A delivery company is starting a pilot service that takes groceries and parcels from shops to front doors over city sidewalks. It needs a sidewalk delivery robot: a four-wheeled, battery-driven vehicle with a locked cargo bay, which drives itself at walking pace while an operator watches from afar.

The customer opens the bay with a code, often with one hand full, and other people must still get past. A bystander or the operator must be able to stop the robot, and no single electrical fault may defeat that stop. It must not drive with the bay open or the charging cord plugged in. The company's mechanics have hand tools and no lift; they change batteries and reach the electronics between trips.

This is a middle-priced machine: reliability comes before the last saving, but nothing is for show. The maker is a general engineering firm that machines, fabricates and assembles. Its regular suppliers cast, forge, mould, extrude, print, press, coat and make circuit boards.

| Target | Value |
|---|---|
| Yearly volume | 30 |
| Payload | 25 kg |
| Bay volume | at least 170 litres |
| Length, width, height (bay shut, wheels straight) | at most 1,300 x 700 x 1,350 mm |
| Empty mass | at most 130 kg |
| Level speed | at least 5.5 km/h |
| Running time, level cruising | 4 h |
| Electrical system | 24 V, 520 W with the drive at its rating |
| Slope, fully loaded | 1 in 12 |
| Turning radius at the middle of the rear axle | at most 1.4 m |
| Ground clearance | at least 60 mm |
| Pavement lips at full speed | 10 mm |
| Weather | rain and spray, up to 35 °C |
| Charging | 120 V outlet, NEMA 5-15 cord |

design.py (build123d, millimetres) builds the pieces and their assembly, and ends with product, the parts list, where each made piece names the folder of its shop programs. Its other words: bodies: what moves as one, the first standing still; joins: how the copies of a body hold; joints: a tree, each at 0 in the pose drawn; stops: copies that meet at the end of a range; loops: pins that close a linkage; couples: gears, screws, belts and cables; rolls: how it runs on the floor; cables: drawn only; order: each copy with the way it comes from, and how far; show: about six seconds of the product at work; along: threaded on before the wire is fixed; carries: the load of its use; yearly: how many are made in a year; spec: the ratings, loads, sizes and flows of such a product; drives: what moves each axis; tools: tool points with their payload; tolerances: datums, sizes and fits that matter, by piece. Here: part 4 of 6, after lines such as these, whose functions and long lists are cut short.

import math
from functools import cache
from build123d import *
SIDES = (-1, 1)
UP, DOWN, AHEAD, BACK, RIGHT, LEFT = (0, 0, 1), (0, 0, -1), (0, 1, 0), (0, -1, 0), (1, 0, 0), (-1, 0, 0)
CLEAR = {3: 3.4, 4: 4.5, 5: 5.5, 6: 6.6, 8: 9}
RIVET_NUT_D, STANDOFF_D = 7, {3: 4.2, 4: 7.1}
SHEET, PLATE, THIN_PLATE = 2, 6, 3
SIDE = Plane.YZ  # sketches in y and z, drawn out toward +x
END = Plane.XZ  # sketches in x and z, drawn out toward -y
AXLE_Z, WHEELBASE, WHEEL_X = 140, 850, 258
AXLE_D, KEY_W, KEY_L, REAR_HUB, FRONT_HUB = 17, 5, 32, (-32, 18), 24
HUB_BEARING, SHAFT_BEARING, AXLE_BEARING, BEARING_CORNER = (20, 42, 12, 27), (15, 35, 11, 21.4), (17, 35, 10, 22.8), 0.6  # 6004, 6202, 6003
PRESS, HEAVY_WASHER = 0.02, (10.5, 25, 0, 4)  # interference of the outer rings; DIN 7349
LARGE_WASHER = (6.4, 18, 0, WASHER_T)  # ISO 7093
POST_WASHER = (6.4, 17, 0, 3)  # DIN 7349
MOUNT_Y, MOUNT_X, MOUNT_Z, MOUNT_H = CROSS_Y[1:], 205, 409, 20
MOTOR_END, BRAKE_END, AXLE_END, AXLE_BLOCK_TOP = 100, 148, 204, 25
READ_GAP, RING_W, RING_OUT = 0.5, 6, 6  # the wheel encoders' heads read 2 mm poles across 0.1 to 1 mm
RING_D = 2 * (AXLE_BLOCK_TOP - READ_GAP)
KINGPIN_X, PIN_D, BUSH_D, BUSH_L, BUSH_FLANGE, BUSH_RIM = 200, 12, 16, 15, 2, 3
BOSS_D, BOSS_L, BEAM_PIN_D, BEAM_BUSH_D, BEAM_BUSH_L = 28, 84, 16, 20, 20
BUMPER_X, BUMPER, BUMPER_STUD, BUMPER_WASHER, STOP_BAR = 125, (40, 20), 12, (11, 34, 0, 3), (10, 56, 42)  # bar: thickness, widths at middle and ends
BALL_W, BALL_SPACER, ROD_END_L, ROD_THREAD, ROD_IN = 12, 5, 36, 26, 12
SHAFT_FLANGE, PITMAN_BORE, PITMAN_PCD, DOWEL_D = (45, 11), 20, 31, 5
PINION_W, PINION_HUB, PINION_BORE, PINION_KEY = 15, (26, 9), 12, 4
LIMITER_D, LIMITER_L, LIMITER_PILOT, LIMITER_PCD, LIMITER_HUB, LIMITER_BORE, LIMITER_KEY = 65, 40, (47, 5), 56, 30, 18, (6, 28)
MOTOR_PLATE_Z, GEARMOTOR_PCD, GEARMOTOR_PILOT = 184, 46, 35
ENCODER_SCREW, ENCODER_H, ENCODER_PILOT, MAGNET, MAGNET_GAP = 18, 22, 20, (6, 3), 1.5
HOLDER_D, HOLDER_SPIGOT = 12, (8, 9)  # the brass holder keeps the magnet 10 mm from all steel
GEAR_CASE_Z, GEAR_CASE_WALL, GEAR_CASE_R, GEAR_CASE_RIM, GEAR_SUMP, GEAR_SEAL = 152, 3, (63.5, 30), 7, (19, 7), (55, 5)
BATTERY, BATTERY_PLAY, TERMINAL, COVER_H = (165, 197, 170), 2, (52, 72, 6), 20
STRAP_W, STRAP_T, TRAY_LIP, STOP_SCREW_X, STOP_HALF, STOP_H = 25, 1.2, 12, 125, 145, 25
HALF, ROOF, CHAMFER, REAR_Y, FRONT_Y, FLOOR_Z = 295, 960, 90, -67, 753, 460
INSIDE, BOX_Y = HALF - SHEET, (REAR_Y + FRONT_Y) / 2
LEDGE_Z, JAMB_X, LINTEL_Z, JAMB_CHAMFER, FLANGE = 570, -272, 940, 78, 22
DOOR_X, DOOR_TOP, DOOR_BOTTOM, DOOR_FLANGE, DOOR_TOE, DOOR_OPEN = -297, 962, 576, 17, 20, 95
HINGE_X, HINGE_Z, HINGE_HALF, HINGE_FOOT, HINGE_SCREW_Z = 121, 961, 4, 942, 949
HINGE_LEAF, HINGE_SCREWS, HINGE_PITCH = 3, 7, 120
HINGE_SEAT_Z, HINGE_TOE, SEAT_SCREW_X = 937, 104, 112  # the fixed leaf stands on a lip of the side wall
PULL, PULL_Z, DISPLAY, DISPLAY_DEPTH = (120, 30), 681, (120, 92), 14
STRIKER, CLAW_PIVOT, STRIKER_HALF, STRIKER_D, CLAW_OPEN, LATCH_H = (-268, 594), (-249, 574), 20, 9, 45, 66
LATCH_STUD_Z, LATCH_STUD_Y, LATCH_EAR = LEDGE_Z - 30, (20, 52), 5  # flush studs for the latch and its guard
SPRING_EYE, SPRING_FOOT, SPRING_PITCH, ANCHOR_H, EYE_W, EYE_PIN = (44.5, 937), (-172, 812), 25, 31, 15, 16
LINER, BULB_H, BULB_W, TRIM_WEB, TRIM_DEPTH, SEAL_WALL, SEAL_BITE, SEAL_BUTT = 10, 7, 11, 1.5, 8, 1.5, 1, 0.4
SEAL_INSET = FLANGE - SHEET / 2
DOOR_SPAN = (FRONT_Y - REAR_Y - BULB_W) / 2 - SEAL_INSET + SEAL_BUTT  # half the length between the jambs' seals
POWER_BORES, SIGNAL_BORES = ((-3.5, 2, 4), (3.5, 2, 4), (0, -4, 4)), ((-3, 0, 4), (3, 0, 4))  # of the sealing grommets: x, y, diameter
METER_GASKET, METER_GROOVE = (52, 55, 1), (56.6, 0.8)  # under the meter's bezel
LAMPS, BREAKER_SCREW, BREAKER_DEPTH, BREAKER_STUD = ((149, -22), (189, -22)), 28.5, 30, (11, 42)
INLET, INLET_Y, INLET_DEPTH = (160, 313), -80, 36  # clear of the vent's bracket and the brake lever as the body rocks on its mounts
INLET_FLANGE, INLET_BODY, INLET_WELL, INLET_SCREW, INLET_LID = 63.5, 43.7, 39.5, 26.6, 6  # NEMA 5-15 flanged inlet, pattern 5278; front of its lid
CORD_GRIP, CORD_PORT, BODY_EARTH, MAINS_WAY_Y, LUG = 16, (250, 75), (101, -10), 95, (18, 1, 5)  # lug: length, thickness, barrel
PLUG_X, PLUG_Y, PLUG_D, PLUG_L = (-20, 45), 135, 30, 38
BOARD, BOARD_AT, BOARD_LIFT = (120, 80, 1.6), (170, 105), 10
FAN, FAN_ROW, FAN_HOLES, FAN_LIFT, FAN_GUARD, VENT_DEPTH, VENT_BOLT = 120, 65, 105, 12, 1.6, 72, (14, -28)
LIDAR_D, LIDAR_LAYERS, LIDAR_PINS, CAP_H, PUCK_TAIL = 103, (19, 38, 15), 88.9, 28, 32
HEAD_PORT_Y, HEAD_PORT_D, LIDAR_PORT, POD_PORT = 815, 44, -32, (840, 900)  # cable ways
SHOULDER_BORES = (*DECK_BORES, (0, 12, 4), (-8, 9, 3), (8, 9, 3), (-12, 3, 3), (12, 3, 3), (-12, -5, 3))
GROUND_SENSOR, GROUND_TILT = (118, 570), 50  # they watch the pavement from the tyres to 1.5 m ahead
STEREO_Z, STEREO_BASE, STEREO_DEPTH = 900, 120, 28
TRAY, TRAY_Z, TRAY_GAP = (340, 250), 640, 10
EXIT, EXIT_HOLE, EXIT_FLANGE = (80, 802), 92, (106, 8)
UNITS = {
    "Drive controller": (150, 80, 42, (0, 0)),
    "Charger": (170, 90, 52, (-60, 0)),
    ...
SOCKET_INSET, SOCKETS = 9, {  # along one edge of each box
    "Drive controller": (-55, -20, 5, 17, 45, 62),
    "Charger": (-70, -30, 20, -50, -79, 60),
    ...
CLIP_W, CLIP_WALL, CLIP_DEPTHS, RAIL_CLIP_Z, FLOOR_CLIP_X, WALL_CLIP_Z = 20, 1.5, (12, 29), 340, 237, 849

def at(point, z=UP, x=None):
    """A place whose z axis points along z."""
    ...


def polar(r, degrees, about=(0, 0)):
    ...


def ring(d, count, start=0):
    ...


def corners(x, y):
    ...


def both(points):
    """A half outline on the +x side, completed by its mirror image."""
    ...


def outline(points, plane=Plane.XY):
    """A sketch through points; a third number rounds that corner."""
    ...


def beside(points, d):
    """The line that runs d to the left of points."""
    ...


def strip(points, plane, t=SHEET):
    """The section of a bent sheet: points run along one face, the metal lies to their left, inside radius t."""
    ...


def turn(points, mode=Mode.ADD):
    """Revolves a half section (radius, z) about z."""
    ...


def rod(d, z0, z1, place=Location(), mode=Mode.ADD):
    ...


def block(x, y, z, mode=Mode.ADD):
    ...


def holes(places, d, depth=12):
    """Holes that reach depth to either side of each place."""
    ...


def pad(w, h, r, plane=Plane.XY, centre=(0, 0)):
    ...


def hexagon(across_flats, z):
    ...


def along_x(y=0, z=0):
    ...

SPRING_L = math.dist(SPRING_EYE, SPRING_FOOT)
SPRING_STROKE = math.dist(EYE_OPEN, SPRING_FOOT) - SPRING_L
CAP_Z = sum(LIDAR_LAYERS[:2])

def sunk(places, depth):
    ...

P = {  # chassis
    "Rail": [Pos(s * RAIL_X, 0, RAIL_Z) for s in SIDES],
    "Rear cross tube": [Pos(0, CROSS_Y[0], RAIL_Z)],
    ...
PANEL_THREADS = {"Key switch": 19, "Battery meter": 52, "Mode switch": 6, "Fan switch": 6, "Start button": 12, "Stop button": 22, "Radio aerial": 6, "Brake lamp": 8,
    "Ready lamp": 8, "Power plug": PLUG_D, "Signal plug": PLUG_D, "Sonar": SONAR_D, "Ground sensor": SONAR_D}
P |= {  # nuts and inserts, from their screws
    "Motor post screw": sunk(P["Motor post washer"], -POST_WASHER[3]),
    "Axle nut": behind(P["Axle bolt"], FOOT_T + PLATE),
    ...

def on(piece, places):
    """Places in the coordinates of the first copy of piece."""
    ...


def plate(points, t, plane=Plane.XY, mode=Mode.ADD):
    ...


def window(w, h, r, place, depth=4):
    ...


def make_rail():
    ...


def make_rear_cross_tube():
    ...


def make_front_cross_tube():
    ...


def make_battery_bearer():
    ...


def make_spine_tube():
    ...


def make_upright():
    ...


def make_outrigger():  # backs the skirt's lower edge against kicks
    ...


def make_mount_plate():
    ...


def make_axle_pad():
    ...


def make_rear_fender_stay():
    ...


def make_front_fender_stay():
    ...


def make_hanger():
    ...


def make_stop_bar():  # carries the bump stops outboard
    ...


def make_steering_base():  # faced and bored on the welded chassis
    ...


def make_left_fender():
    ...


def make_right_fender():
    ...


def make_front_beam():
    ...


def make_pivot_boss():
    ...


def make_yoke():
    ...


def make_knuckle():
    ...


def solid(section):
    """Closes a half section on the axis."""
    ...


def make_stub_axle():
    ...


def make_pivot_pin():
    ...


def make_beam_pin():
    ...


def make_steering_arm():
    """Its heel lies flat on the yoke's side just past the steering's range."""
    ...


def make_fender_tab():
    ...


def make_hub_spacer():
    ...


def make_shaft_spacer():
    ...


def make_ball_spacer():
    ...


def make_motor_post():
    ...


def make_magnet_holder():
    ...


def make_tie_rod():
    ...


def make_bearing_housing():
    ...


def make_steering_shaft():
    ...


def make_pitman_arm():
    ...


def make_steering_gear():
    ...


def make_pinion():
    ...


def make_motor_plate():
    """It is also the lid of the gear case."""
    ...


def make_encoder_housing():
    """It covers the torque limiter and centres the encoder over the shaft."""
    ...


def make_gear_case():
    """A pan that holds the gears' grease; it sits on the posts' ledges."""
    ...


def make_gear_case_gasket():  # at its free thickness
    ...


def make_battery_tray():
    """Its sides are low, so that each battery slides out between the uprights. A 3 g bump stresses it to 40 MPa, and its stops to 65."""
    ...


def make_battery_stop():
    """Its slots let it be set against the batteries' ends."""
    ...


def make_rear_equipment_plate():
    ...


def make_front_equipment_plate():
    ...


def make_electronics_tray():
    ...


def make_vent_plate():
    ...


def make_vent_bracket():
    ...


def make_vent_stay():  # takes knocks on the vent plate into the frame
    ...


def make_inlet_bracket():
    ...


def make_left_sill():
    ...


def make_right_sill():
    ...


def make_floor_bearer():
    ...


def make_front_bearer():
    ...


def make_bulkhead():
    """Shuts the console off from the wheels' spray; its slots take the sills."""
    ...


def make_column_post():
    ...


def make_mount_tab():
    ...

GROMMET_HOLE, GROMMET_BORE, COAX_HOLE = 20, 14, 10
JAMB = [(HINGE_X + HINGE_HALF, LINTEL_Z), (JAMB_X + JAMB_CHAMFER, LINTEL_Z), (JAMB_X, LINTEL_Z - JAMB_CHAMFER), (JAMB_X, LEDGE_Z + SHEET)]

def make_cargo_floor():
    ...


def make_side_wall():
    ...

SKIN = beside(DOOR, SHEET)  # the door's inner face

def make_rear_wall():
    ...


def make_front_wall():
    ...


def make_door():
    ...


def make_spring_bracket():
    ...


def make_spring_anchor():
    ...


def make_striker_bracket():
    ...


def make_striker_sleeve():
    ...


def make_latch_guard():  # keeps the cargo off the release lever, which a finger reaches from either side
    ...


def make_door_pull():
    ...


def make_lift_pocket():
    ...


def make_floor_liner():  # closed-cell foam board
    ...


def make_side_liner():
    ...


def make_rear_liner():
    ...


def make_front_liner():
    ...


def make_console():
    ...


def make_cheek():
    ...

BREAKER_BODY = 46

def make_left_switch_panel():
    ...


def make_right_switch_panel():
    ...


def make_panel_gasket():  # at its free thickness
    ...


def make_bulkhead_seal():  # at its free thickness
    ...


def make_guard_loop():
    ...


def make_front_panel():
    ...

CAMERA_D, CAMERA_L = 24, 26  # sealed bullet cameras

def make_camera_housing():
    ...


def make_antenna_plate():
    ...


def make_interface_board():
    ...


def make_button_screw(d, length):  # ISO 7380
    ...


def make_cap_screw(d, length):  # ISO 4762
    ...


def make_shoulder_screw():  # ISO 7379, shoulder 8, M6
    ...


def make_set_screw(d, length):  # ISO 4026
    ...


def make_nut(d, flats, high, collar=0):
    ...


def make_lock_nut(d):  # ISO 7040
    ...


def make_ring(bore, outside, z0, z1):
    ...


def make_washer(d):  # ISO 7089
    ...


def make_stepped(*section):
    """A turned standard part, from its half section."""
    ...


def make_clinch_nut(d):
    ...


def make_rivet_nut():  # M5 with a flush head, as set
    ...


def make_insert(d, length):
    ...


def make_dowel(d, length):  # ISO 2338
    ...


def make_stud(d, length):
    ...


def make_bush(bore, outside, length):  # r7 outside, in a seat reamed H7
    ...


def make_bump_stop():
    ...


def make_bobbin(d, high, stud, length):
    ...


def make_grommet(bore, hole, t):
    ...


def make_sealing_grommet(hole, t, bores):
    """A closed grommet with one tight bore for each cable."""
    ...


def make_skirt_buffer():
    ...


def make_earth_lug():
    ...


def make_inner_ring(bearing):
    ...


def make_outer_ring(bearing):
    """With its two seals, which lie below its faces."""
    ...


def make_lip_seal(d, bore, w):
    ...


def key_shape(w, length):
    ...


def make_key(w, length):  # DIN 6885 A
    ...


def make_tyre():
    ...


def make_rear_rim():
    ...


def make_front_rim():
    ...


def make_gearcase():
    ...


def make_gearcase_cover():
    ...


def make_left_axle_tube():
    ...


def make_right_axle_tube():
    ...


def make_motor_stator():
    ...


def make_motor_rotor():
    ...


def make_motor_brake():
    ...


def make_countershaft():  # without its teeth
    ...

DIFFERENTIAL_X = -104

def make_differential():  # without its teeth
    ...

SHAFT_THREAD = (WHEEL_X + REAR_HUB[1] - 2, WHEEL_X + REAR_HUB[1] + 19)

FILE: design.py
def half_shaft(side):
    with BuildPart() as shaft:
        rod(AXLE_D, DIFFERENTIAL_X + side, side * SHAFT_THREAD[0], along_x())
        rod(22, side * (AXLE_END + 1), side * (WHEEL_X + REAR_HUB[0]), along_x())
        rod(12, side * SHAFT_THREAD[0], side * SHAFT_THREAD[1], along_x())
        extrude(on("Gearcase", P["Wheel key"])[side > 0] * key_shape(KEY_W, KEY_L), KEY_W, dir=UP, mode=Mode.SUBTRACT)
    return shaft.part


@cache
def make_left_half_shaft():
    return half_shaft(-1)


@cache
def make_right_half_shaft():
    return half_shaft(1)


@cache
def make_encoder_head():
    with BuildPart() as head:
        block((-35, -21), (-20, 20), (0, 4))
        block((-35, RING_OUT + RING_W + 1), (-8, 8), (0, 12))
        holes([(-28, s * 14) for s in SIDES], CLEAR[4])
    return head.part


# ---------------------------------------------------------------- bought: steering, supply and door


@cache
def make_rod_end():  # ISO 12240-4, female M8
    with BuildPart() as eye:
        rod(24, -4.5, 4.5)
        rod(12.5, 10, ROD_END_L - 6, along_x())
        extrude(outline(ring(15, 6), SIDE.offset(ROD_END_L - 6)), 6, dir=RIGHT)
        Sphere(8, mode=Mode.SUBTRACT)
        rod(8, ROD_END_L - 17, ROD_END_L, along_x(), Mode.SUBTRACT)
    return eye.part


@cache
def make_rod_end_ball():
    with BuildPart() as ball:
        Sphere(7.95)
        Box(20, 20, BALL_W, mode=Mode.INTERSECT)
        holes([(0, 0)], 8.03)
    return ball.part


LIMITER_RING = LIMITER_PILOT[1] + 12  # the height of the flange, in which the balls sit


@cache
def make_limiter_flange():
    with BuildPart() as ring_part:
        pilot, seat, bore = LIMITER_PILOT[0] / 2 - 0.01, LIMITER_PILOT[1], LIMITER_HUB / 2 + 0.03
        turn([(bore, 0), (pilot - 0.5, 0), (pilot, 0.5), (pilot, seat), (LIMITER_D / 2, seat), (LIMITER_D / 2, LIMITER_RING), (bore, LIMITER_RING)])
        holes([(x, y, seat) for x, y in ring(LIMITER_PCD, 8)], 4, 9)
    return ring_part.part


@cache
def make_limiter_hub():  # with its thrust washer, disc springs and setting nut; balls and bearing are left out
    with BuildPart() as hub:
        r, low, key = LIMITER_D / 2, LIMITER_RING + 0.05, LIMITER_KEY[0]
        turn(solid([(LIMITER_HUB / 2, 0), (LIMITER_HUB / 2, low), (r, low), (r, low + 7), (r - 3, low + 7), (r - 3, LIMITER_L - 8), (r - 7, LIMITER_L - 8),
            (r - 7, LIMITER_L)]))
        holes([(0, 0)], LIMITER_BORE, LIMITER_L)
        block((0, LIMITER_BORE / 2 + 2.8), (-key / 2, key / 2), (0, LIMITER_L), Mode.SUBTRACT)  # DIN 6885 key 6 x 6
    return hub.part


GEARMOTOR_L = 160


@cache
def make_steering_gearmotor():
    with BuildPart() as motor:
        pilot = GEARMOTOR_PILOT / 2 - 0.02
        turn([(6.05, 20), (6.05, -3), (pilot - 0.5, -3), (pilot, -2.5), (pilot, 0), (28, 0), (28, 68), (26, 68), (26, GEARMOTOR_L, 3), (0, GEARMOTOR_L), (0, 20)])
        holes(ring(GEARMOTOR_PCD, 4, 45), 5, 10)
    return motor.part


@cache
def make_steering_gearmotor_shaft():
    with BuildPart() as shaft:
        rod(PINION_BORE - 0.02, -40, 19.8)
        chamfer(shaft.edges().sort_by(Axis.Z)[0], 0.5)
        extrude(on("Steering gearmotor shaft", P["Pinion key"])[0] * key_shape(PINION_KEY, 20), PINION_KEY, dir=RIGHT, mode=Mode.SUBTRACT)
    return shaft.part


@cache
def make_steering_encoder():
    with BuildPart() as encoder:
        extrude(pad(2 * ENCODER_SCREW + 10, 28, 5), 4)
        rod(26, 0, ENCODER_H)
        pilot = ENCODER_PILOT / 2 - 0.02
        turn([(HOLDER_D / 2 + 1, 0), (HOLDER_D / 2 + 1, -3), (pilot - 0.5, -3), (pilot, -2.5), (pilot, 0)])
        holes([(s * ENCODER_SCREW, 0) for s in SIDES], CLEAR[4])
    return encoder.part


@cache
def make_battery():
    with BuildPart() as battery:
        extrude(pad(BATTERY[0], BATTERY[1], 4), BATTERY[2])
        chamfer(battery.edges().group_by(Axis.Z)[0], 2)
        for s in SIDES:
            rod(16, BATTERY[2], BATTERY[2] + TERMINAL[2], Pos(TERMINAL[0], s * TERMINAL[1]))
    return battery.part


@cache
def make_battery_strap():  # drawn tight round battery and tray
    with BuildPart() as strap:
        high, middle = BATTERY[2] + SHEET, (0, (BATTERY[2] - SHEET) / 2)
        extrude(pad(BATTERY[1] + 2 * STRAP_T, high + 2 * STRAP_T, STRAP_T, SIDE, middle), STRAP_W / 2, both=True)
        block((-STRAP_W, STRAP_W), (-BATTERY[1] / 2, BATTERY[1] / 2), (-SHEET, BATTERY[2]), Mode.SUBTRACT)
        extrude(pad(STRAP_W + 8, 36, 4, Plane.XY.offset(BATTERY[2])), 10)  # cam buckle
    return strap.part


@cache
def make_terminal(w, l):
    """An insulated clamp for a battery post, with the cables' studs under its cover; its bolt is left out"""
    with BuildPart() as terminal:
        extrude(pad(w, l, 8), COVER_H)
        holes([(0, 0)], 16, TERMINAL[2])
    return terminal.part


@cache
def make_unit(name, fins=False):
    """A boxed unit with two tapped holes in its base and a row of keyed sockets along one edge of its top."""
    with BuildPart() as unit:
        l, w, h = UNITS[name][:3]
        extrude(pad(l, w, 4), h - 6)
        y = w / 2 - SOCKET_INSET
        for x in SOCKETS[name]:
            block((x - 3.3, x + 3.3), (y - 6, y + 6), (h - 6, h - 3))
            block((x - 3, x + 3), (y - 4, y + 4), (h - 3, h))  # the plug, and its key
            block((x - 1, x + 1), (y + 4, y + 5.5), (h - 3, h))
        if fins:
            with Locations((0, -9, h - 3)), GridLocations(8, 0, int(l / 8) - 1, 1):
                Box(2, w - 22, 6)
        holes([(s * (l / 2 - 10), 0) for s in SIDES], 4, 9)
    return unit.part


@cache
def make_clip(depth):
    with BuildPart() as clip:
        half = CLIP_W / 2 + CLIP_WALL
        extrude(outline(both([(half + 2.5, 0), (half + 2.5, CLIP_WALL), (half, CLIP_WALL), (half, depth + CLIP_WALL, 4)]), END), 6, both=True)
        extrude(outline(both([(CLIP_W / 2, CLIP_WALL), (CLIP_W / 2, depth, 2.5)]), END), 6, both=True, mode=Mode.SUBTRACT)
    return clip.part


def hinge_leaf(side):
    with BuildPart() as leaf:
        count, half, face = 15, DOOR_SPAN, side * (HINGE_HALF - HINGE_LEAF)
        step = 2 * half / count
        if side > 0:
            seat = HINGE_SEAT_Z - HINGE_Z
            extrude(strip([(HINGE_TOE - HINGE_X, seat), (HINGE_HALF, seat), (HINGE_HALF, -HINGE_HALF - 0.2)], END, HINGE_LEAF), half, both=True)
            holes(on("Hinge leaf", P["Hinge seat screw"]), 4, 6)
        else:
            block((face, -HINGE_HALF), (-half, half), (HINGE_FOOT - HINGE_Z, -HINGE_HALF - 0.2))
            holes(on("Hinge leaf", P["Hinge screw"]), 3)
        for k in range(side < 0, count, 2):
            y = (k * step - half + 0.1, (k + 1) * step - half - 0.1)
            rod(2 * HINGE_HALF, *y, at((0, 0, 0), AHEAD))
            block((face, side * HINGE_HALF), y, (-HINGE_HALF - 0.2, 0))
        rod(3 if side > 0 else 3.1, -half + 1, half - 1, at((0, 0, 0), AHEAD), Mode.ADD if side > 0 else Mode.SUBTRACT)
    return leaf.part


@cache
def make_hinge_leaf():
    return hinge_leaf(1)


@cache
def make_hinge_door_leaf():
    return hinge_leaf(-1)


@cache
def make_hinge_seal():  # at its free thickness
    with BuildPart() as tape:
        face = HINGE_HALF - HINGE_LEAF
        block((face - 3, face), (-DOOR_SPAN, DOOR_SPAN), (-HINGE_HALF - 5.5, -HINGE_HALF - 0.5))
    return tape.part


@cache
def make_end_seal():  # the door squeezes its bulb by 3 mm, of which 1 is drawn
    with BuildPart() as seal:
        run = [(JAMB[0][0], SKIN[0][1]), *SKIN[1:3], (SKIN[3][0], LEDGE_Z)]
        foot = BULB_H + TRIM_WEB + TRIM_DEPTH
        for near, far, half, mode in (
            (-SEAL_BITE, BULB_H, BULB_W / 2, Mode.ADD), (SEAL_WALL - SEAL_BITE, BULB_H - SEAL_WALL, BULB_W / 2 - SEAL_WALL, Mode.SUBTRACT),  # hollow bulb
            (BULB_H, foot, SHEET / 2 + TRIM_WEB, Mode.ADD), (BULB_H + TRIM_WEB, foot, SHEET / 2 - 0.1, Mode.SUBTRACT),  # channel that grips the lip
        ):
            extrude(outline(beside(run, near) + beside(run, far)[::-1], END), half, both=True, mode=mode)
    return seal.part


@cache
def make_ledge_seal():  # the door squeezes it by 3 mm, of which 1 is drawn
    with BuildPart() as seal:
        high, half = DOOR_BOTTOM - LEDGE_Z + SEAL_BITE, (FRONT_Y - REAR_Y - SHEET) / 2 - SEAL_INSET - TRIM_WEB + SEAL_BUTT
        extrude(outline(both([(4.5, 0), (4.5, high, 3)]), END), half, both=True)
        extrude(outline(both([(4.5 - SEAL_WALL, SEAL_WALL), (4.5 - SEAL_WALL, high - SEAL_WALL, 1.5)]), END), half, both=True, mode=Mode.SUBTRACT)
    return seal.part


@cache
def make_sensor_case():
    with BuildPart() as case:
        extrude(pad(12, 32, 2), 10)
    return case.part


PISTON_Z = SPRING_L - 28


def spring_eye(z):
    rod(16, -EYE_W / 2, EYE_W / 2, along_x(0, z))
    holes([along_x(0, z)], 8.05, EYE_W)


@cache
def make_gas_spring_tube():
    with BuildPart() as cylinder:
        gland = PISTON_Z - SPRING_STROKE
        turn([(3.05, gland - 14), (7.5, gland - 14), (7.5, SPRING_L - 14), (4, SPRING_L - 11), (4, SPRING_L - 6), (0, SPRING_L - 6), (0, SPRING_L - 17),
            (6.5, SPRING_L - 17), (6.5, gland), (3.05, gland)])
        spring_eye(SPRING_L)
    return cylinder.part


@cache
def make_gas_spring_rod():
    with BuildPart() as piston:
        rod(6, 6, PISTON_Z)
        rod(12.9, PISTON_Z, PISTON_Z + 6)
        spring_eye(0)
    return piston.part


@cache
def make_latch():
    with BuildPart() as latch:
        wall, ledge = -INSIDE - CLAW_PIVOT[0], LEDGE_Z - CLAW_PIVOT[1] - 8
        extrude(outline([(wall, -LATCH_H), (13, -LATCH_H), (13, 11, 8), (-11, 11, 8), (-11, ledge), (wall, ledge)], END), 12, both=True)
        block((wall, wall + LATCH_EAR), (-27, 27), (ledge - 32, ledge - 12))
        block((-14, 14), (-2.1, 2.1), (-10, 12), Mode.SUBTRACT)
        holes([at((0, 0, 0), AHEAD)], 6.05, 10)
        holes(on("Latch", P["Latch stud"][:2]), CLEAR[4], 8)
    return latch.part


@cache
def make_latch_claw():
    with BuildPart() as claw:
        reach = math.dist(STRIKER, CLAW_PIVOT) + STRIKER_D / 2 + 0.1
        ramp = [polar(reach + 8, 147), polar(reach + 7.5, 164), polar(reach + 5.5, 164), polar(reach + 3, 151.5), polar(reach + 0.3, 139)]  # draws the door in by 5 mm with 110 N
        extrude(outline([polar(8, 20), polar(reach + 7, 104), polar(reach + 8, 130), *ramp, polar(reach + 0.3, 128), polar(reach, 118), polar(8, 150)], END), 2,
            both=True)
        extrude(outline([polar(8, 75), (*polar(36, 52), 2), (*polar(36, 38), 2), polar(8, 15)], END), 2, both=True)  # release lever, inside the bay
        rod(18, -2, 2, at((0, 0, 0), AHEAD))
        rod(6, -9.9, 9.9, at((0, 0, 0), AHEAD))
    return claw.part


# ---------------------------------------------------------------- bought: what shows outside


@cache
def make_door_display():
    with BuildPart() as display:
        extrude(pad(*DISPLAY, 6), 3)
        extrude(pad(DISPLAY[0] - 16, DISPLAY[1] - 16, 3), -DISPLAY_DEPTH)
        window(DISPLAY[0] - 22, DISPLAY[1] - 22, 1, Pos(0, 0, 3), 0.6)
    return display.part


PANEL_DEPTH = {"Key switch": 32, "Battery meter": 32, "Mode switch": 20, "Fan switch": 20, "Start button": 24, "Stop button": 48, "Radio aerial": 12, "Brake lamp": 18,
    "Ready lamp": 18, "Power plug": 24, "Signal plug": 24, "Sonar": 24, "Ground sensor": 24}


def barrel(name, front):
    """A threaded barrel behind the panel, and the half section of what stands in front of it."""
    r, deep = PANEL_THREADS[name] / 2, PANEL_DEPTH[name]
    turn([(0, -deep), (r, -deep), (r, 0), *front])


@cache
def make_key_switch():
    with BuildPart() as switch:
        barrel("Key switch", [(12.5, 0), (12.5, 7, 3), (4, 7), (4, 9), (0, 9)])
        plate([(-2.5, -8), (1.5, -31, 2), (6.5, -31, 2), (2.5, -8)], 4, Plane.XY.offset(4))
    return switch.part


@cache
def make_breaker():
    with BuildPart() as breaker:
        plate(both([(20, -22, 8), (BREAKER_SCREW + 10, 0, 9), (20, 22, 8)]), 4)
        extrude(pad(BREAKER_BODY - 4, BREAKER_BODY - 4, 6), -BREAKER_DEPTH)
        extrude(pad(36, 38, 8), 9)
        block((-4, 4), (8, 17), (9, 14))  # trip button
        block((5, 9), (-16, 4), (9, 12))  # reset lever
        for s in SIDES:
            rod(6, -BREAKER_STUD[1], -BREAKER_DEPTH, Pos(s * BREAKER_STUD[0], 0))
        holes([(s * BREAKER_SCREW, 0) for s in SIDES], CLEAR[4])
    return breaker.part


def make_stud_boot():  # over the breaker's stud and its cable lug
    high = BREAKER_STUD[1] - BREAKER_DEPTH
    return make_stepped((2.8, 0), (8, 0), (8, high, 3), (4, high + 4), (2.5, high + 4), (2.5, high + 0.5), (2.8, high))


@cache
def make_battery_meter():
    with BuildPart() as meter:
        barrel("Battery meter", [(29, 0), (29, 5, 2), (24, 5), (24, 4), (0, 4)])
        inner, (outer, deep) = METER_GASKET[0], METER_GROOVE
        turn([(inner / 2, 0), (outer / 2, 0), (outer / 2, deep), (inner / 2, deep)], Mode.SUBTRACT)
        window(32, 15, 4, Pos(0, 8, 4), 0.8)
        for x in (-13, 0, 13):
            rod(9, 4, 5.2, Pos(x, -10))
    return meter.part


@cache
def make_toggle():
    with BuildPart() as toggle:
        barrel("Mode switch", [(3, 6), (0, 6)])
        extrude(hexagon(9, 0), 2, dir=UP)
        rod(3, 0, 12, Pos(0, 0, 4) * Rot(18, 0, 0))
    return toggle.part


@cache
def make_start_button():
    with BuildPart() as button:
        barrel("Start button", [(7.5, 0), (7, 2), (4.5, 2), (4.5, 3.5, 1), (0, 3.5)])
    return button.part


@cache
def make_stop_button():
    with BuildPart() as button:
        barrel("Stop button", [(14.5, 0), (14.5, 7), (10, 7), (10, 13), (17, 13), (17, 24, 4), (0, 26)])
    return button.part


@cache
def make_lamp():
    with BuildPart() as lamp:
        barrel("Ready lamp", [(5, 0), (4.5, 2), (3, 2), (3, 5, 2.5), (0, 5)])
    return lamp.part


@cache
def make_radio_aerial():
    with BuildPart() as aerial:
        barrel("Radio aerial", [(4.5, 0), (4.5, 18, 3), (0, 18)])
        with Locations(Pos(0, 0, 13) * Rot(-90, 0, 0) * Rot(0, -7, 0)):
            Cone(3.6, 2.4, 72, align=(Align.CENTER, Align.CENTER, Align.MIN))
    return aerial.part


@cache
def make_plug():
    with BuildPart() as plug:
        barrel("Power plug", [(19, 0), (19, 4), (16, 4), (16, 8), (19, 8), (19, 22), (14, 26), (14, PLUG_L), (0, PLUG_L)])
    return plug.part


@cache
def make_sonar():
    with BuildPart() as sonar:
        barrel("Sonar", [(14, 0), (13, 3), (8, 3), (8, 2), (0, 2)])
    return sonar.part


@cache
def make_ground_sensor():
    with BuildPart() as sensor:
        barrel("Ground sensor", [(14, 0), (14, 3), (0, 3)])
        eye = Pos(0, 6, 12) * Rot(GROUND_TILT, 0, 0)
        rod(24, 0, 14)
        rod(22, -2, 14, eye)
        rod(16, 13, 15, eye, Mode.SUBTRACT)
    return sensor.part


@cache
def make_mains_inlet():  # NEMA 5-15 flanged inlet
    with BuildPart() as inlet:
        turn([(0, -INLET_DEPTH), (INLET_BODY / 2, -INLET_DEPTH), (INLET_BODY / 2, 0), (INLET_FLANGE / 2, 0), (INLET_FLANGE / 2, 3, 1), (INLET_WELL / 2, 3),
            (INLET_WELL / 2, -16), (0, -16)])
        for s in SIDES:
            block((s * 5.6, s * 7.1), (0, 6.3), (-16, -1))
        rod(4.8, -16, 1, Pos(0, -8))
        rod(15, -INLET_DEPTH - CORD_GRIP, -INLET_DEPTH)  # cord grip
        rod(INLET_WELL + 4, 3, INLET_LID)  # sprung lid, drawn shut, and its hinge
        block((-29, -20), (-6, 6), (3, INLET_LID))
        holes([(0, s * INLET_SCREW) for s in SIDES], CLEAR[3])
    return inlet.part


@cache
def make_fan():  # 120 mm frame
    with BuildPart() as fan:
        extrude(pad(FAN, FAN, 6), -25)
        holes([(0, 0)], FAN - 4, 26)
        rod(40, -25, -20)
        with Locations((0, 0, -23.5)), PolarLocations(FAN / 3 - 1, 4, 45):
            Box(FAN / 3 + 2, 5, 3)
        rod(8, -20, -6)
        holes(corners(FAN_HOLES / 2, FAN_HOLES / 2), 4.3, 26)
    return fan.part


@cache
def make_fan_rotor():
    with BuildPart() as rotor:
        rod(40, -19.8, -2)
        with Locations((0, 0, -11)), PolarLocations(36, 7), Locations(Rot(30, 0, 0)):
            Box(38, 24, 1.2)
        rod(8.1, -20, -5.8, mode=Mode.SUBTRACT)
    return rotor.part


@cache
def make_fan_guard():
    with BuildPart() as guard:
        with BuildSketch():
            for r in range(57, 10, -8):
                Circle(r + 0.8)
                Circle(r - 0.8, mode=Mode.SUBTRACT)
            with PolarLocations(0, 2, 45, 180):
                Rectangle(FAN_HOLES * math.sqrt(2), 3)
            with Locations(*corners(FAN_HOLES / 2, FAN_HOLES / 2)):
                Circle(4.5)
                Circle(CLEAR[4] / 2, mode=Mode.SUBTRACT)
        extrude(amount=FAN_GUARD)
    return guard.part


@cache
def make_exit_filter():  # without its mat
    with BuildPart() as louvre:
        body, (rim_w, rim_h) = EXIT_HOLE - 0.4, EXIT_FLANGE
        extrude(pad(rim_w, rim_w, 4), rim_h)
        extrude(pad(body, body, 2), -12)
        for s in SIDES:  # barbs
            extrude(outline([(s * body / 2, -SHEET), (s * (body / 2 + 0.8), -SHEET), (s * body / 2, -SHEET - 6)], END), 6, both=True)
        window(body - 3, body - 3, 1, Location(), 12)
        with Locations((0, 0, rim_h / 2)), GridLocations(0, 10, 1, 8), Locations(Rot(40, 0, 0)):
            Box(body, 10, 1.2)
    return louvre.part


ANTENNA_STUD, ANTENNA_PLUG_L = 20, 40


def make_antenna(high):  # N-type bulkhead stud
    return make_stepped((0, -ANTENNA_STUD), (8, -ANTENNA_STUD), (8, 0), (17, 0), (17, 4), (16, 4), (14.5, high, 4), (0, high))


def make_antenna_nut():
    return make_stepped((8, 0), (17, 0), (17, 2), (11, 2), (11, 5), (8, 5))


def make_antenna_plug():
    return make_stepped((8, 0), (9.5, 0), (9.5, 12), (7, 13), (7, 18), (4.5, 19), (3.5, ANTENNA_PLUG_L), (0, ANTENNA_PLUG_L), (0, 9), (8, 9))


def make_camera():
    r = CAMERA_D / 2
    return make_stepped((0, -CAMERA_L), (r, -CAMERA_L), (r, 0), (r - 3, 0), (r - 4, -2), (6, -2), (4, 0, 4), (0, 0.5))


@cache
def make_stereo_camera():
    with BuildPart() as camera:
        extrude(pad(STEREO_BASE + 50, 30, 8), -STEREO_DEPTH)
        for s in SIDES:
            rod(18, 0, SHEET, Pos(s * STEREO_BASE / 2, 0))
        holes(on("Stereo camera", sunk(P["Stereo camera screw"], SHEET)), 3, 8)
    return camera.part


@cache
def make_lidar_base():
    with BuildPart() as base:
        rod(LIDAR_D, 0, LIDAR_LAYERS[0])
        rod(12, 0, LIDAR_LAYERS[0] + 20)
        holes([(0, 0)], 6.35, 9)
        holes([(s * LIDAR_PINS / 2, 0) for s in SIDES], 4.05, 6)
    return base.part


@cache
def make_lidar_rotor():
    with BuildPart() as rotor:
        rod(84, LIDAR_LAYERS[0] + 0.2, CAP_Z - 0.2)
        rod(12.1, LIDAR_LAYERS[0], LIDAR_LAYERS[0] + 20.2, mode=Mode.SUBTRACT)
        holes([at((s * 15, 42, CAP_Z - LIDAR_LAYERS[1] / 2), AHEAD) for s in SIDES], 24, 10)
    return rotor.part


@cache
def make_satellite_antenna():
    with BuildPart() as puck:
        turn([(0, 0), (23, 0), (22, 12, 4), (0, 12)])
        rod(7, 18, PUCK_TAIL, at((0, 0, 6), BACK))
    return puck.part


ACTION_POSE = Rot(0, 0, -50) * Pos(0, 0, 20) * Rot(0, -8, 0)


@cache
def make_action_camera_mount():
    with BuildPart() as mount:
        extrude(pad(62, 46, 8), 7)
        extrude(outline([(-11, 7), (11, 7), (8, 28, 7), (-8, 28, 7)], END), 8, both=True)
        block((-2, 2), (-9, 9), (9, 30), Mode.SUBTRACT)  # fork for the case's finger
        rod(5, -4, 4, along_x(0, 16))
        rod(7, 4, 26, along_x(0, 16))
        rod(16, 26, 42, along_x(0, 16))  # thumb screw
        extrude(pad(80, 60, 1, Plane(ACTION_POSE * Pos(0, 0, 6))), 20, mode=Mode.SUBTRACT)
    return mount.part


@cache
def make_action_camera():
    with BuildPart() as camera:
        extrude(pad(18, 16, 3, Plane(ACTION_POSE * Pos(0, 0, 6))), 10)
        with Locations(ACTION_POSE * Pos(0, 0, 41)):
            Box(62, 30, 50)
        fillet(camera.edges().filter_by(lambda e: e.length > 25), 5)
        block((-2, 2), (-6, 6), (10, 28))  # finger
        rod(5, -4, 4, along_x(0, 16), Mode.SUBTRACT)
        rod(26, 14, 23, ACTION_POSE * at((14, 0, 48), AHEAD))
        rod(11, 65, 70, ACTION_POSE * Pos(-16, 0))
        window(44, 32, 2, ACTION_POSE * at((0, -15, 41), BACK, RIGHT), 1)
    return camera.part


if __name__ == "__main__":
    assembly = Compound(children=[
        *[p * make_rail() for p in P["Rail"]],  # Rail
        *[p * make_rear_cross_tube() for p in P["Rear cross tube"]],  # Rear cross tube
        *[p * make_front_cross_tube() for p in P["Front cross tube"]],  # Front cross tube
        *[p * make_battery_bearer() for p in P["Battery bearer"]],  # Battery bearer
        *[p * make_spine_tube() for p in P["Spine tube"]],  # Spine tube
        *[p * make_upright() for p in P["Upright"]],  # Upright
        *[p * make_outrigger() for p in P["Outrigger"]],  # Outrigger
        *[p * make_skirt_buffer() for p in P["Skirt buffer"]],  # Skirt buffer
        *[p * make_mount_plate() for p in P["Mount plate"]],  # Mount plate
        *[p * make_axle_pad() for p in P["Axle pad"]],  # Axle pad
        *[p * make_rear_fender_stay() for p in P["Rear fender stay"]],  # Rear fender stay
        *[p * make_hanger() for p in P["Hanger"]],  # Hanger
        *[p * make_steering_base() for p in P["Steering base"]],  # Steering base
        *[p * make_stop_bar() for p in P["Stop bar"]],  # Stop bar
        *[p * make_bump_stop() for p in P["Bump stop"]],  # Bump stop
        *[p * make_ring(*BUMPER_WASHER) for p in P["Bump stop washer"]],  # Bump stop washer
        *[p * make_rivet_nut() for p in P["Bearer rivet nut"]],  # Bearer rivet nut
        *[p * make_rivet_nut() for p in P["Rail rivet nut"]],  # Rail rivet nut
        *[p * make_rivet_nut() for p in P["Stay rivet nut"]],  # Stay rivet nut
        *[p * make_gearcase() for p in P["Gearcase"]],  # Gearcase
        *[p * make_gearcase_cover() for p in P["Gearcase cover"]],  # Gearcase cover
        *[p * make_left_axle_tube() for p in P["Left axle tube"]],  # Left axle tube
        *[p * make_right_axle_tube() for p in P["Right axle tube"]],  # Right axle tube
        *[p * make_motor_stator() for p in P["Motor stator"]],  # Motor stator
        *[p * make_motor_rotor() for p in P["Motor rotor"]],  # Motor rotor
        *[p * make_motor_brake() for p in P["Motor brake"]],  # Motor brake
        *[p * make_countershaft() for p in P["Countershaft"]],  # Countershaft
        *[p * make_differential() for p in P["Differential"]],  # Differential
        *[p * make_left_half_shaft() for p in P["Left half shaft"]],  # Left half shaft
        *[p * make_right_half_shaft() for p in P["Right half shaft"]],  # Right half shaft
        *[p * make_ring(AXLE_D + 0.04, AXLE_BEARING[1], 0, AXLE_BEARING[2]) for p in P["Axle bearing"]],  # Axle bearing
        *[p * make_lip_seal(AXLE_D, AXLE_BEARING[1], 7) for p in P["Axle seal"]],  # Axle seal
        *[p * make_cap_screw(8, 30) for p in P["Axle bolt"]],  # Axle bolt
        *[p * make_lock_nut(8) for p in P["Axle nut"]],  # Axle nut
        *[p * make_ring(22.05, RING_D, 0, RING_W) for p in P["Encoder ring"]],  # Encoder ring
        *[p * make_encoder_head() for p in P["Encoder head"]],  # Encoder head
        *[p * make_cap_screw(4, 10) for p in P["Encoder screw"]],  # Encoder screw
        *[p * make_key(KEY_W, KEY_L) for p in P["Wheel key"]],  # Wheel key
        *[p * make_rear_rim() for p in P["Rear rim"]],  # Rear rim
        *[p * make_tyre() for p in P["Rear tyre"]],  # Rear tyre
        *[p * make_washer(12) for p in P["Rear wheel washer"]],  # Rear wheel washer
        *[p * make_lock_nut(12) for p in P["Rear wheel nut"]],  # Rear wheel nut
        *[p * make_left_fender() for p in P["Left fender"]],  # Left fender
        *[p * make_right_fender() for p in P["Right fender"]],  # Right fender
        *[p * make_insert(5, 7) for p in P["Fender insert"]],  # Fender insert
        *[p * make_button_screw(5, 12) for p in P["Fender screw"]],  # Fender screw
        *[p * make_front_beam() for p in P["Front beam"]],  # Front beam
        *[p * make_pivot_boss() for p in P["Pivot boss"]],  # Pivot boss
        *[p * make_bush(BEAM_PIN_D, BEAM_BUSH_D, BEAM_BUSH_L) for p in P["Beam bush"]],  # Beam bush
        *[p * make_beam_pin() for p in P["Beam pin"]],  # Beam pin
        *[p * make_washer(12) for p in P["Beam washer"]],  # Beam washer
        *[p * make_lock_nut(12) for p in P["Beam nut"]],  # Beam nut
        *[p * make_yoke() for p in P["Yoke"]],  # Yoke
        *[p * make_knuckle() for p in P["Knuckle"]],  # Knuckle
        *[p * make_stub_axle() for p in P["Stub axle"]],  # Stub axle
        *[p * make_steering_arm() for p in P["Steering arm"]],  # Steering arm
        *[p * make_fender_tab() for p in P["Fender tab"]],  # Fender tab
        *[p * make_front_fender_stay() for p in P["Front fender stay"]],  # Front fender stay
        *[p * make_bush(PIN_D, BUSH_D, BUSH_L) for p in P["Pivot bush"]],  # Pivot bush
        *[p * make_pivot_pin() for p in P["Pivot pin"]],  # Pivot pin
        *[p * make_washer(10) for p in P["Pivot washer"]],  # Pivot washer
        *[p * make_lock_nut(10) for p in P["Pivot nut"]],  # Pivot nut
        *[p * make_front_rim() for p in P["Front rim"]],  # Front rim
        *[p * make_tyre() for p in P["Front tyre"]],  # Front tyre
        *[p * make_inner_ring(HUB_BEARING) for p in P["Hub bearing inner ring"]],  # Hub bearing inner ring
        *[p * make_outer_ring(HUB_BEARING) for p in P["Hub bearing outer ring"]],  # Hub bearing outer ring
        *[p * make_hub_spacer() for p in P["Hub spacer"]],  # Hub spacer
        *[p * make_ring(*HEAVY_WASHER) for p in P["Front wheel washer"]],  # Front wheel washer
        *[p * make_lock_nut(10) for p in P["Front wheel nut"]],  # Front wheel nut

        *[p * make_bearing_housing() for p in P["Bearing housing"]],  # Bearing housing
        *[p * make_cap_screw(6, 16) for p in P["Housing screw"]],  # Housing screw
        *[p * make_inner_ring(SHAFT_BEARING) for p in P["Shaft bearing inner ring"]],  # Shaft bearing inner ring
        *[p * make_outer_ring(SHAFT_BEARING) for p in P["Shaft bearing outer ring"]],  # Shaft bearing outer ring
        *[p * make_shaft_spacer() for p in P["Shaft spacer"]],  # Shaft spacer
        *[p * make_steering_shaft() for p in P["Steering shaft"]],  # Steering shaft
        *[p * make_ring(*HEAVY_WASHER) for p in P["Shaft washer"]],  # Shaft washer
        *[p * make_lock_nut(10) for p in P["Shaft nut"]],  # Shaft nut
        *[p * make_pitman_arm() for p in P["Pitman arm"]],  # Pitman arm
        *[p * make_steering_gear() for p in P["Steering gear"]],  # Steering gear
        *[p * make_cap_screw(6, 16) for p in P["Pitman screw"]],  # Pitman screw
        *[p * make_dowel(DOWEL_D, 16) for p in P["Pitman pin"]],  # Pitman pin
        *[p * make_cap_screw(4, 14) for p in P["Gear screw"]],  # Gear screw
        *[p * make_limiter_hub() for p in P["Limiter hub"]],  # Limiter hub
        *[p * make_limiter_flange() for p in P["Limiter flange"]],  # Limiter flange
        *[p * make_key(*LIMITER_KEY) for p in P["Limiter key"]],  # Limiter key
        *[p * make_nut(16, 24, 8) for p in P["Limiter nut"]],  # Limiter nut
        *[p * make_magnet_holder() for p in P["Magnet holder"]],  # Magnet holder
        *[p * make_stepped(*solid([(MAGNET[0] / 2, 0), (MAGNET[0] / 2, MAGNET[1])])) for p in P["Encoder magnet"]],  # Encoder magnet
        *[p * make_rod_end() for p in P["Rod end"]],  # Rod end
        *[p * make_rod_end_ball() for p in P["Rod end ball"]],  # Rod end ball
        *[p * make_tie_rod() for p in P["Tie rod"]],  # Tie rod
        *[p * make_nut(8, 13, 4) for p in P["Tie rod nut"]],  # Tie rod nut
        *[p * make_ball_spacer() for p in P["Ball spacer"]],  # Ball spacer
        *[p * make_button_screw(8, 35) for p in P["Ball screw"]],  # Ball screw
        *[p * make_lock_nut(8) for p in P["Ball nut"]],  # Ball nut
        *[p * make_motor_post() for p in P["Motor post"]],  # Motor post
        *[p * make_gear_case() for p in P["Gear case"]],  # Gear case
        *[p * make_lip_seal(SHAFT_FLANGE[0], *GEAR_SEAL) for p in P["Gear case seal"]],  # Gear case seal
        *[p * make_gear_case_gasket() for p in P["Gear case gasket"]],  # Gear case gasket
        *[p * make_motor_plate() for p in P["Motor plate"]],  # Motor plate
        *[p * make_ring(*POST_WASHER) for p in P["Motor post washer"]],  # Motor post washer
        *[p * make_cap_screw(6, 16) for p in P["Motor post screw"]],  # Motor post screw
        *[p * make_steering_gearmotor() for p in P["Steering gearmotor"]],  # Steering gearmotor
        *[p * make_steering_gearmotor_shaft() for p in P["Steering gearmotor shaft"]],  # Steering gearmotor shaft
        *[p * make_cap_screw(5, 14) for p in P["Gearmotor screw"]],  # Gearmotor screw
        *[p * make_pinion() for p in P["Pinion"]],  # Pinion
        *[p * make_key(PINION_KEY, 20) for p in P["Pinion key"]],  # Pinion key
        *[p * make_set_screw(5, 6) for p in P["Pinion set screw"]],  # Pinion set screw
        *[p * make_encoder_housing() for p in P["Encoder housing"]],  # Encoder housing
        *[p * make_cap_screw(4, 10) for p in P["Encoder housing screw"]],  # Encoder housing screw
        *[p * make_steering_encoder() for p in P["Steering encoder"]],  # Steering encoder
        *[p * make_cap_screw(4, 10) for p in P["Steering encoder screw"]],  # Steering encoder screw
        *[p * make_battery_tray() for p in P["Battery tray"]],  # Battery tray
        *[p * make_battery() for p in P["Battery"]],  # Battery
        *[p * make_terminal(40, 48) for p in P["Battery fuse"]],  # Battery fuse
        *[p * make_terminal(26, 26) for p in P["Battery terminal"]],  # Battery terminal
        *[p * make_earth_lug() for p in P["Earth lug"]],  # Earth lug
        *[p * make_stud(6, 12) for p in P["Earth stud"]],  # Earth stud
        *[p * make_lock_nut(6) for p in P["Earth nut"]],  # Earth nut
        *[p * make_cap_screw(6, 8) for p in P["Earth screw"]],  # Earth screw
        *[p * make_battery_strap() for p in P["Battery strap"]],  # Battery strap
        *[p * make_battery_stop() for p in P["Battery stop"]],  # Battery stop
        *[p * make_cap_screw(5, 16) for p in P["Battery stop screw"]],  # Battery stop screw
        *[p * make_rear_equipment_plate() for p in P["Rear equipment plate"]],  # Rear equipment plate
        *[p * make_front_equipment_plate() for p in P["Front equipment plate"]],  # Front equipment plate
        *[p * make_cap_screw(5, 16) for p in P["Plate screw"]],  # Plate screw
        *[p * make_unit("Drive controller", fins=True) for p in P["Drive controller"]],  # Drive controller
        *[p * make_unit("Charger", fins=True) for p in P["Charger"]],  # Charger
        *[p * make_unit("Steering controller", fins=True) for p in P["Steering controller"]],  # Steering controller
        *[p * make_unit("Fuse box") for p in P["Fuse box"]],  # Fuse box
        *[p * make_unit("Safety relay") for p in P["Safety relay"]],  # Safety relay
        *[p * make_unit("Contactor") for p in P["Contactor"]],  # Contactor
        *[p * make_unit("Inertial unit") for p in P["Inertial unit"]],  # Inertial unit
        *[p * make_unit("Radio stop") for p in P["Radio stop"]],  # Radio stop
        *[p * make_unit("Converter", fins=True) for p in P["Converter"]],  # Converter
        *[p * make_unit("Computer", fins=True) for p in P["Computer"]],  # Computer
        *[p * make_unit("Router") for p in P["Router"]],  # Router
        *[p * make_unit("Satellite receiver") for p in P["Satellite receiver"]],  # Satellite receiver
        *[p * make_unit("Lidar interface") for p in P["Lidar interface"]],  # Lidar interface
        *[p * make_button_screw(4, 10) for p in P["Rear unit screw"]],  # Rear unit screw
        *[p * make_button_screw(4, 10) for p in P["Front unit screw"]],  # Front unit screw
        *[p * make_button_screw(4, 8) for p in P["Console unit screw"]],  # Console unit screw
        *[p * make_button_screw(4, 8) for p in P["Tray unit screw"]],  # Tray unit screw
        *[p * make_button_screw(4, 12) for p in P["Deck unit screw"]],  # Deck unit screw
        *[p * make_vent_plate() for p in P["Vent plate"]],  # Vent plate
        *[p * make_vent_bracket() for p in P["Vent bracket"]],  # Vent bracket
        *[p * make_vent_stay() for p in P["Vent stay"]],  # Vent stay
        *[p * make_button_screw(5, 16) for p in P["Vent stay screw"]],  # Vent stay screw
        *[p * make_clinch_nut(5) for p in P["Vent clinch nut"]],  # Vent clinch nut
        *[p * make_button_screw(5, 10) for p in P["Vent bracket screw"]],  # Vent bracket screw
        *[p * make_button_screw(5, 8) for p in P["Vent screw"]],  # Vent screw
        *[p * make_fan() for p in P["Fan"]],  # Fan
        *[p * make_fan_rotor() for p in P["Fan rotor"]],  # Fan rotor
        *[p * make_ring(4, STANDOFF_D[4], 0, FAN_LIFT) for p in P["Fan standoff"]],  # Fan standoff
        *[p * make_fan_guard() for p in P["Fan guard"]],  # Fan guard
        *[p * make_button_screw(4, 35) for p in P["Fan screw"]],  # Fan screw
        *[p * make_toggle() for p in P["Fan switch"]],  # Fan switch
        *[p * make_bobbin(30, MOUNT_H, 8, 18) for p in P["Rubber mount"]],  # Rubber mount
        *[p * make_lock_nut(8) for p in P["Upper mount nut"]],  # Upper mount nut
        *[p * make_lock_nut(8) for p in P["Lower mount nut"]],  # Lower mount nut
        *[p * make_mount_tab() for p in P["Mount tab"]],  # Mount tab
        *[p * make_left_sill() for p in P["Left sill"]],  # Left sill
        *[p * make_right_sill() for p in P["Right sill"]],  # Right sill
        *[p * make_floor_bearer() for p in P["Floor bearer"]],  # Floor bearer
        *[p * make_front_bearer() for p in P["Front bearer"]],  # Front bearer
        *[p * make_bulkhead() for p in P["Bulkhead"]],  # Bulkhead
        *[p * make_column_post() for p in P["Column post"]],  # Column post
        *[p * make_rivet_nut() for p in P["Floor rivet nut"]],  # Floor rivet nut
        *[p * make_rivet_nut() for p in P["Post rivet nut"]],  # Post rivet nut
        *[p * make_cargo_floor() for p in P["Cargo floor"]],  # Cargo floor
        *[p * make_button_screw(5, 16) for p in P["Floor screw"]],  # Floor screw
        *[p * make_side_wall() for p in P["Side wall"]],  # Side wall
        *[p * make_rear_wall() for p in P["Rear wall"]],  # Rear wall
        *[p * make_front_wall() for p in P["Front wall"]],  # Front wall
        *[p * make_button_screw(5, 8) for p in P["Hood screw"]],  # Hood screw
        *[p * make_clinch_nut(5) for p in P["Hood clinch nut"]],  # Hood clinch nut
        *[p * make_door() for p in P["Door"]],  # Door
        *[p * make_hinge_leaf() for p in P["Hinge leaf"]],  # Hinge leaf
        *[p * make_hinge_door_leaf() for p in P["Hinge door leaf"]],  # Hinge door leaf
        *[p * make_hinge_seal() for p in P["Hinge seal"]],  # Hinge seal
        *[p * make_button_screw(3, 5) for p in P["Hinge screw"]],  # Hinge screw
        *[p * make_button_screw(4, 6) for p in P["Hinge seat screw"]],  # Hinge seat screw
        *[p * make_spring_bracket() for p in P["Spring bracket"]],  # Spring bracket
        *[p * make_button_screw(4, 8) for p in P["Spring bracket screw"]],  # Spring bracket screw
        *[p * make_clinch_nut(4) for p in P["Spring bracket clinch nut"]],  # Spring bracket clinch nut
        *[p * make_spring_anchor() for p in P["Spring anchor"]],  # Spring anchor
        *[p * make_gas_spring_tube() for p in P["Gas spring tube"]],  # Gas spring tube
        *[p * make_gas_spring_rod() for p in P["Gas spring rod"]],  # Gas spring rod
        *[p * make_shoulder_screw() for p in P["Eye screw"]],  # Eye screw
        *[p * make_ring(*LARGE_WASHER) for p in P["Eye washer"]],  # Eye washer
        *[p * make_clinch_nut(6) for p in P["Eye clinch nut"]],  # Eye clinch nut
        *[p * make_striker_bracket() for p in P["Striker bracket"]],  # Striker bracket
        *[p * make_striker_sleeve() for p in P["Striker sleeve"]],  # Striker sleeve
        *[p * make_washer(6) for p in P["Striker washer"]],  # Striker washer
        *[p * make_cap_screw(6, 60) for p in P["Striker screw"]],  # Striker screw
        *[p * make_lock_nut(6) for p in P["Striker nut"]],  # Striker nut
        *[p * make_latch() for p in P["Latch"]],  # Latch
        *[p * make_latch_claw() for p in P["Latch claw"]],  # Latch claw
        *[p * make_stud(4, 16) for p in P["Latch stud"]],  # Latch stud
        *[p * make_lock_nut(4) for p in P["Latch nut"]],  # Latch nut
        *[p * make_latch_guard() for p in P["Latch guard"]],  # Latch guard
        *[p * make_sensor_case() for p in P["Door switch"]],  # Door switch
        *[p * make_sensor_case() for p in P["Door magnet"]],  # Door magnet
        *[p * make_door_pull() for p in P["Door pull"]],  # Door pull
        *[p * make_door_display() for p in P["Door display"]],  # Door display
        *[p * make_lift_pocket() for p in P["Lift pocket"]],  # Lift pocket
        *[p * make_end_seal() for p in P["End seal"]],  # End seal
        *[p * make_ledge_seal() for p in P["Ledge seal"]],  # Ledge seal
        *[p * make_floor_liner() for p in P["Floor liner"]],  # Floor liner
        *[p * make_side_liner() for p in P["Side liner"]],  # Side liner
        *[p * make_rear_liner() for p in P["Rear liner"]],  # Rear liner
        *[p * make_front_liner() for p in P["Front liner"]],  # Front liner
        *[p * make_grommet(GROMMET_BORE, GROMMET_HOLE, SHEET) for p in P["Wall grommet"]],  # Wall grommet
        *[p * make_sealing_grommet(GROMMET_HOLE, SHEET, POWER_BORES) for p in P["Power grommet"]],  # Power grommet
        *[p * make_sealing_grommet(GROMMET_HOLE, SHEET, SIGNAL_BORES) for p in P["Signal grommet"]],  # Signal grommet
        *[p * make_console() for p in P["Console"]],  # Console
        *[p * make_bulkhead_seal() for p in P["Bulkhead seal"]],  # Bulkhead seal
        *[p * make_cheek() for p in P["Cheek"]],  # Cheek
        *[p * make_button_screw(4, 8) for p in P["Cheek screw"]],  # Cheek screw
        *[p * make_clinch_nut(4) for p in P["Cheek clinch nut"]],  # Cheek clinch nut
        *[p * make_left_switch_panel() for p in P["Left switch panel"]],  # Left switch panel
        *[p * make_right_switch_panel() for p in P["Right switch panel"]],  # Right switch panel
        *[p * make_panel_gasket() for p in P["Panel gasket"]],  # Panel gasket
        *[p * make_button_screw(3, 8) for p in P["Panel screw"]],  # Panel screw
        *[p * make_clinch_nut(3) for p in P["Panel clinch nut"]],  # Panel clinch nut
        *[p * make_guard_loop() for p in P["Guard loop"]],  # Guard loop
        *[p * make_button_screw(4, 8) for p in P["Guard loop screw"]],  # Guard loop screw
        *[p * make_key_switch() for p in P["Key switch"]],  # Key switch
        *[p * make_breaker() for p in P["Breaker"]],  # Breaker
        *[p * make_button_screw(4, 14) for p in P["Breaker screw"]],  # Breaker screw
        *[p * make_lock_nut(4) for p in P["Breaker nut"]],  # Breaker nut
        *[p * make_stud_boot() for p in P["Stud boot"]],  # Stud boot
        *[p * make_battery_meter() for p in P["Battery meter"]],  # Battery meter
        *[p * make_ring(*METER_GASKET[:2], 0, METER_GASKET[2]) for p in P["Meter gasket"]],  # Meter gasket
        *[p * make_toggle() for p in P["Mode switch"]],  # Mode switch
        *[p * make_start_button() for p in P["Start button"]],  # Start button
        *[p * make_stop_button() for p in P["Stop button"]],  # Stop button
        *[p * make_radio_aerial() for p in P["Radio aerial"]],  # Radio aerial
        *[p * make_lamp() for p in P["Brake lamp"]],  # Brake lamp
        *[p * make_lamp() for p in P["Ready lamp"]],  # Ready lamp
        *[p * make_plug() for p in P["Power plug"]],  # Power plug
        *[p * make_plug() for p in P["Signal plug"]],  # Signal plug
        *[p * make_interface_board() for p in P["Interface board"]],  # Interface board
        *[p * make_ring(3, STANDOFF_D[3], 0, BOARD_LIFT) for p in P["Board standoff"]],  # Board standoff
        *[p * make_button_screw(3, 8) for p in P["Board screw"]],  # Board screw
        *[p * make_inlet_bracket() for p in P["Inlet bracket"]],  # Inlet bracket
        *[p * make_mains_inlet() for p in P["Mains inlet"]],  # Mains inlet
        *[p * make_button_screw(3, 8) for p in P["Inlet screw"]],  # Inlet screw
        *[p * make_clinch_nut(3) for p in P["Inlet clinch nut"]],  # Inlet clinch nut
        *[p * make_button_screw(4, 8) for p in P["Inlet bracket screw"]],  # Inlet bracket screw
        *[p * make_clinch_nut(4) for p in P["Inlet bracket clinch nut"]],  # Inlet bracket clinch nut
        *[p * make_sensor_case() for p in P["Cord switch"]],  # Cord switch
        *[p * make_sensor_case() for p in P["Cord magnet"]],  # Cord magnet
        *[p * make_grommet(3, 8, SHEET) for p in P["Cord grommet"]],  # Cord grommet
        *[p * make_camera_housing() for p in P["Camera housing"]],  # Camera housing
        *[p * make_camera() for p in P["Rear camera"]],  # Rear camera
        *[p * make_button_screw(4, 40) for p in P["Camera screw"]],  # Camera screw
        *[p * make_clinch_nut(4) for p in P["Camera clinch nut"]],  # Camera clinch nut
        *[p * make_grommet(5, COAX_HOLE, 4) for p in P["Coax grommet"]],  # Coax grommet
        *[p * make_antenna_plate() for p in P["Antenna plate"]],  # Antenna plate
        *[p * make_button_screw(4, 12) for p in P["Antenna plate screw"]],  # Antenna plate screw
        *[p * make_insert(4, 6) for p in P["Antenna plate insert"]],  # Antenna plate insert
        *[p * make_antenna(70) for p in P["Antenna"]],  # Antenna
        *[p * make_antenna(50) for p in P["Short antenna"]],  # Short antenna
        *[p * make_antenna_nut() for p in P["Antenna nut"]],  # Antenna nut
        *[p * make_antenna_plug() for p in P["Antenna plug"]],  # Antenna plug
        *[p * make_electronics_tray() for p in P["Electronics tray"]],  # Electronics tray
        *[p * make_bobbin(12, TRAY_GAP, 4, 8) for p in P["Tray isolator"]],  # Tray isolator
        *[p * make_clinch_nut(4) for p in P["Tray clinch nut"]],  # Tray clinch nut
        *[p * make_lock_nut(4) for p in P["Tray nut"]],  # Tray nut
        *[p * make_front_panel() for p in P["Front panel"]],  # Front panel
        *[p * make_button_screw(5, 16) for p in P["Front panel screw"]],  # Front panel screw
        *[p * make_button_screw(5, 8) for p in P["Column screw"]],  # Column screw
        *[p * make_clinch_nut(5) for p in P["Column clinch nut"]],  # Column clinch nut
        *[p * make_sealing_grommet(HEAD_PORT_D, SHEET, SHOULDER_BORES) for p in P["Shoulder grommet"]],  # Shoulder grommet
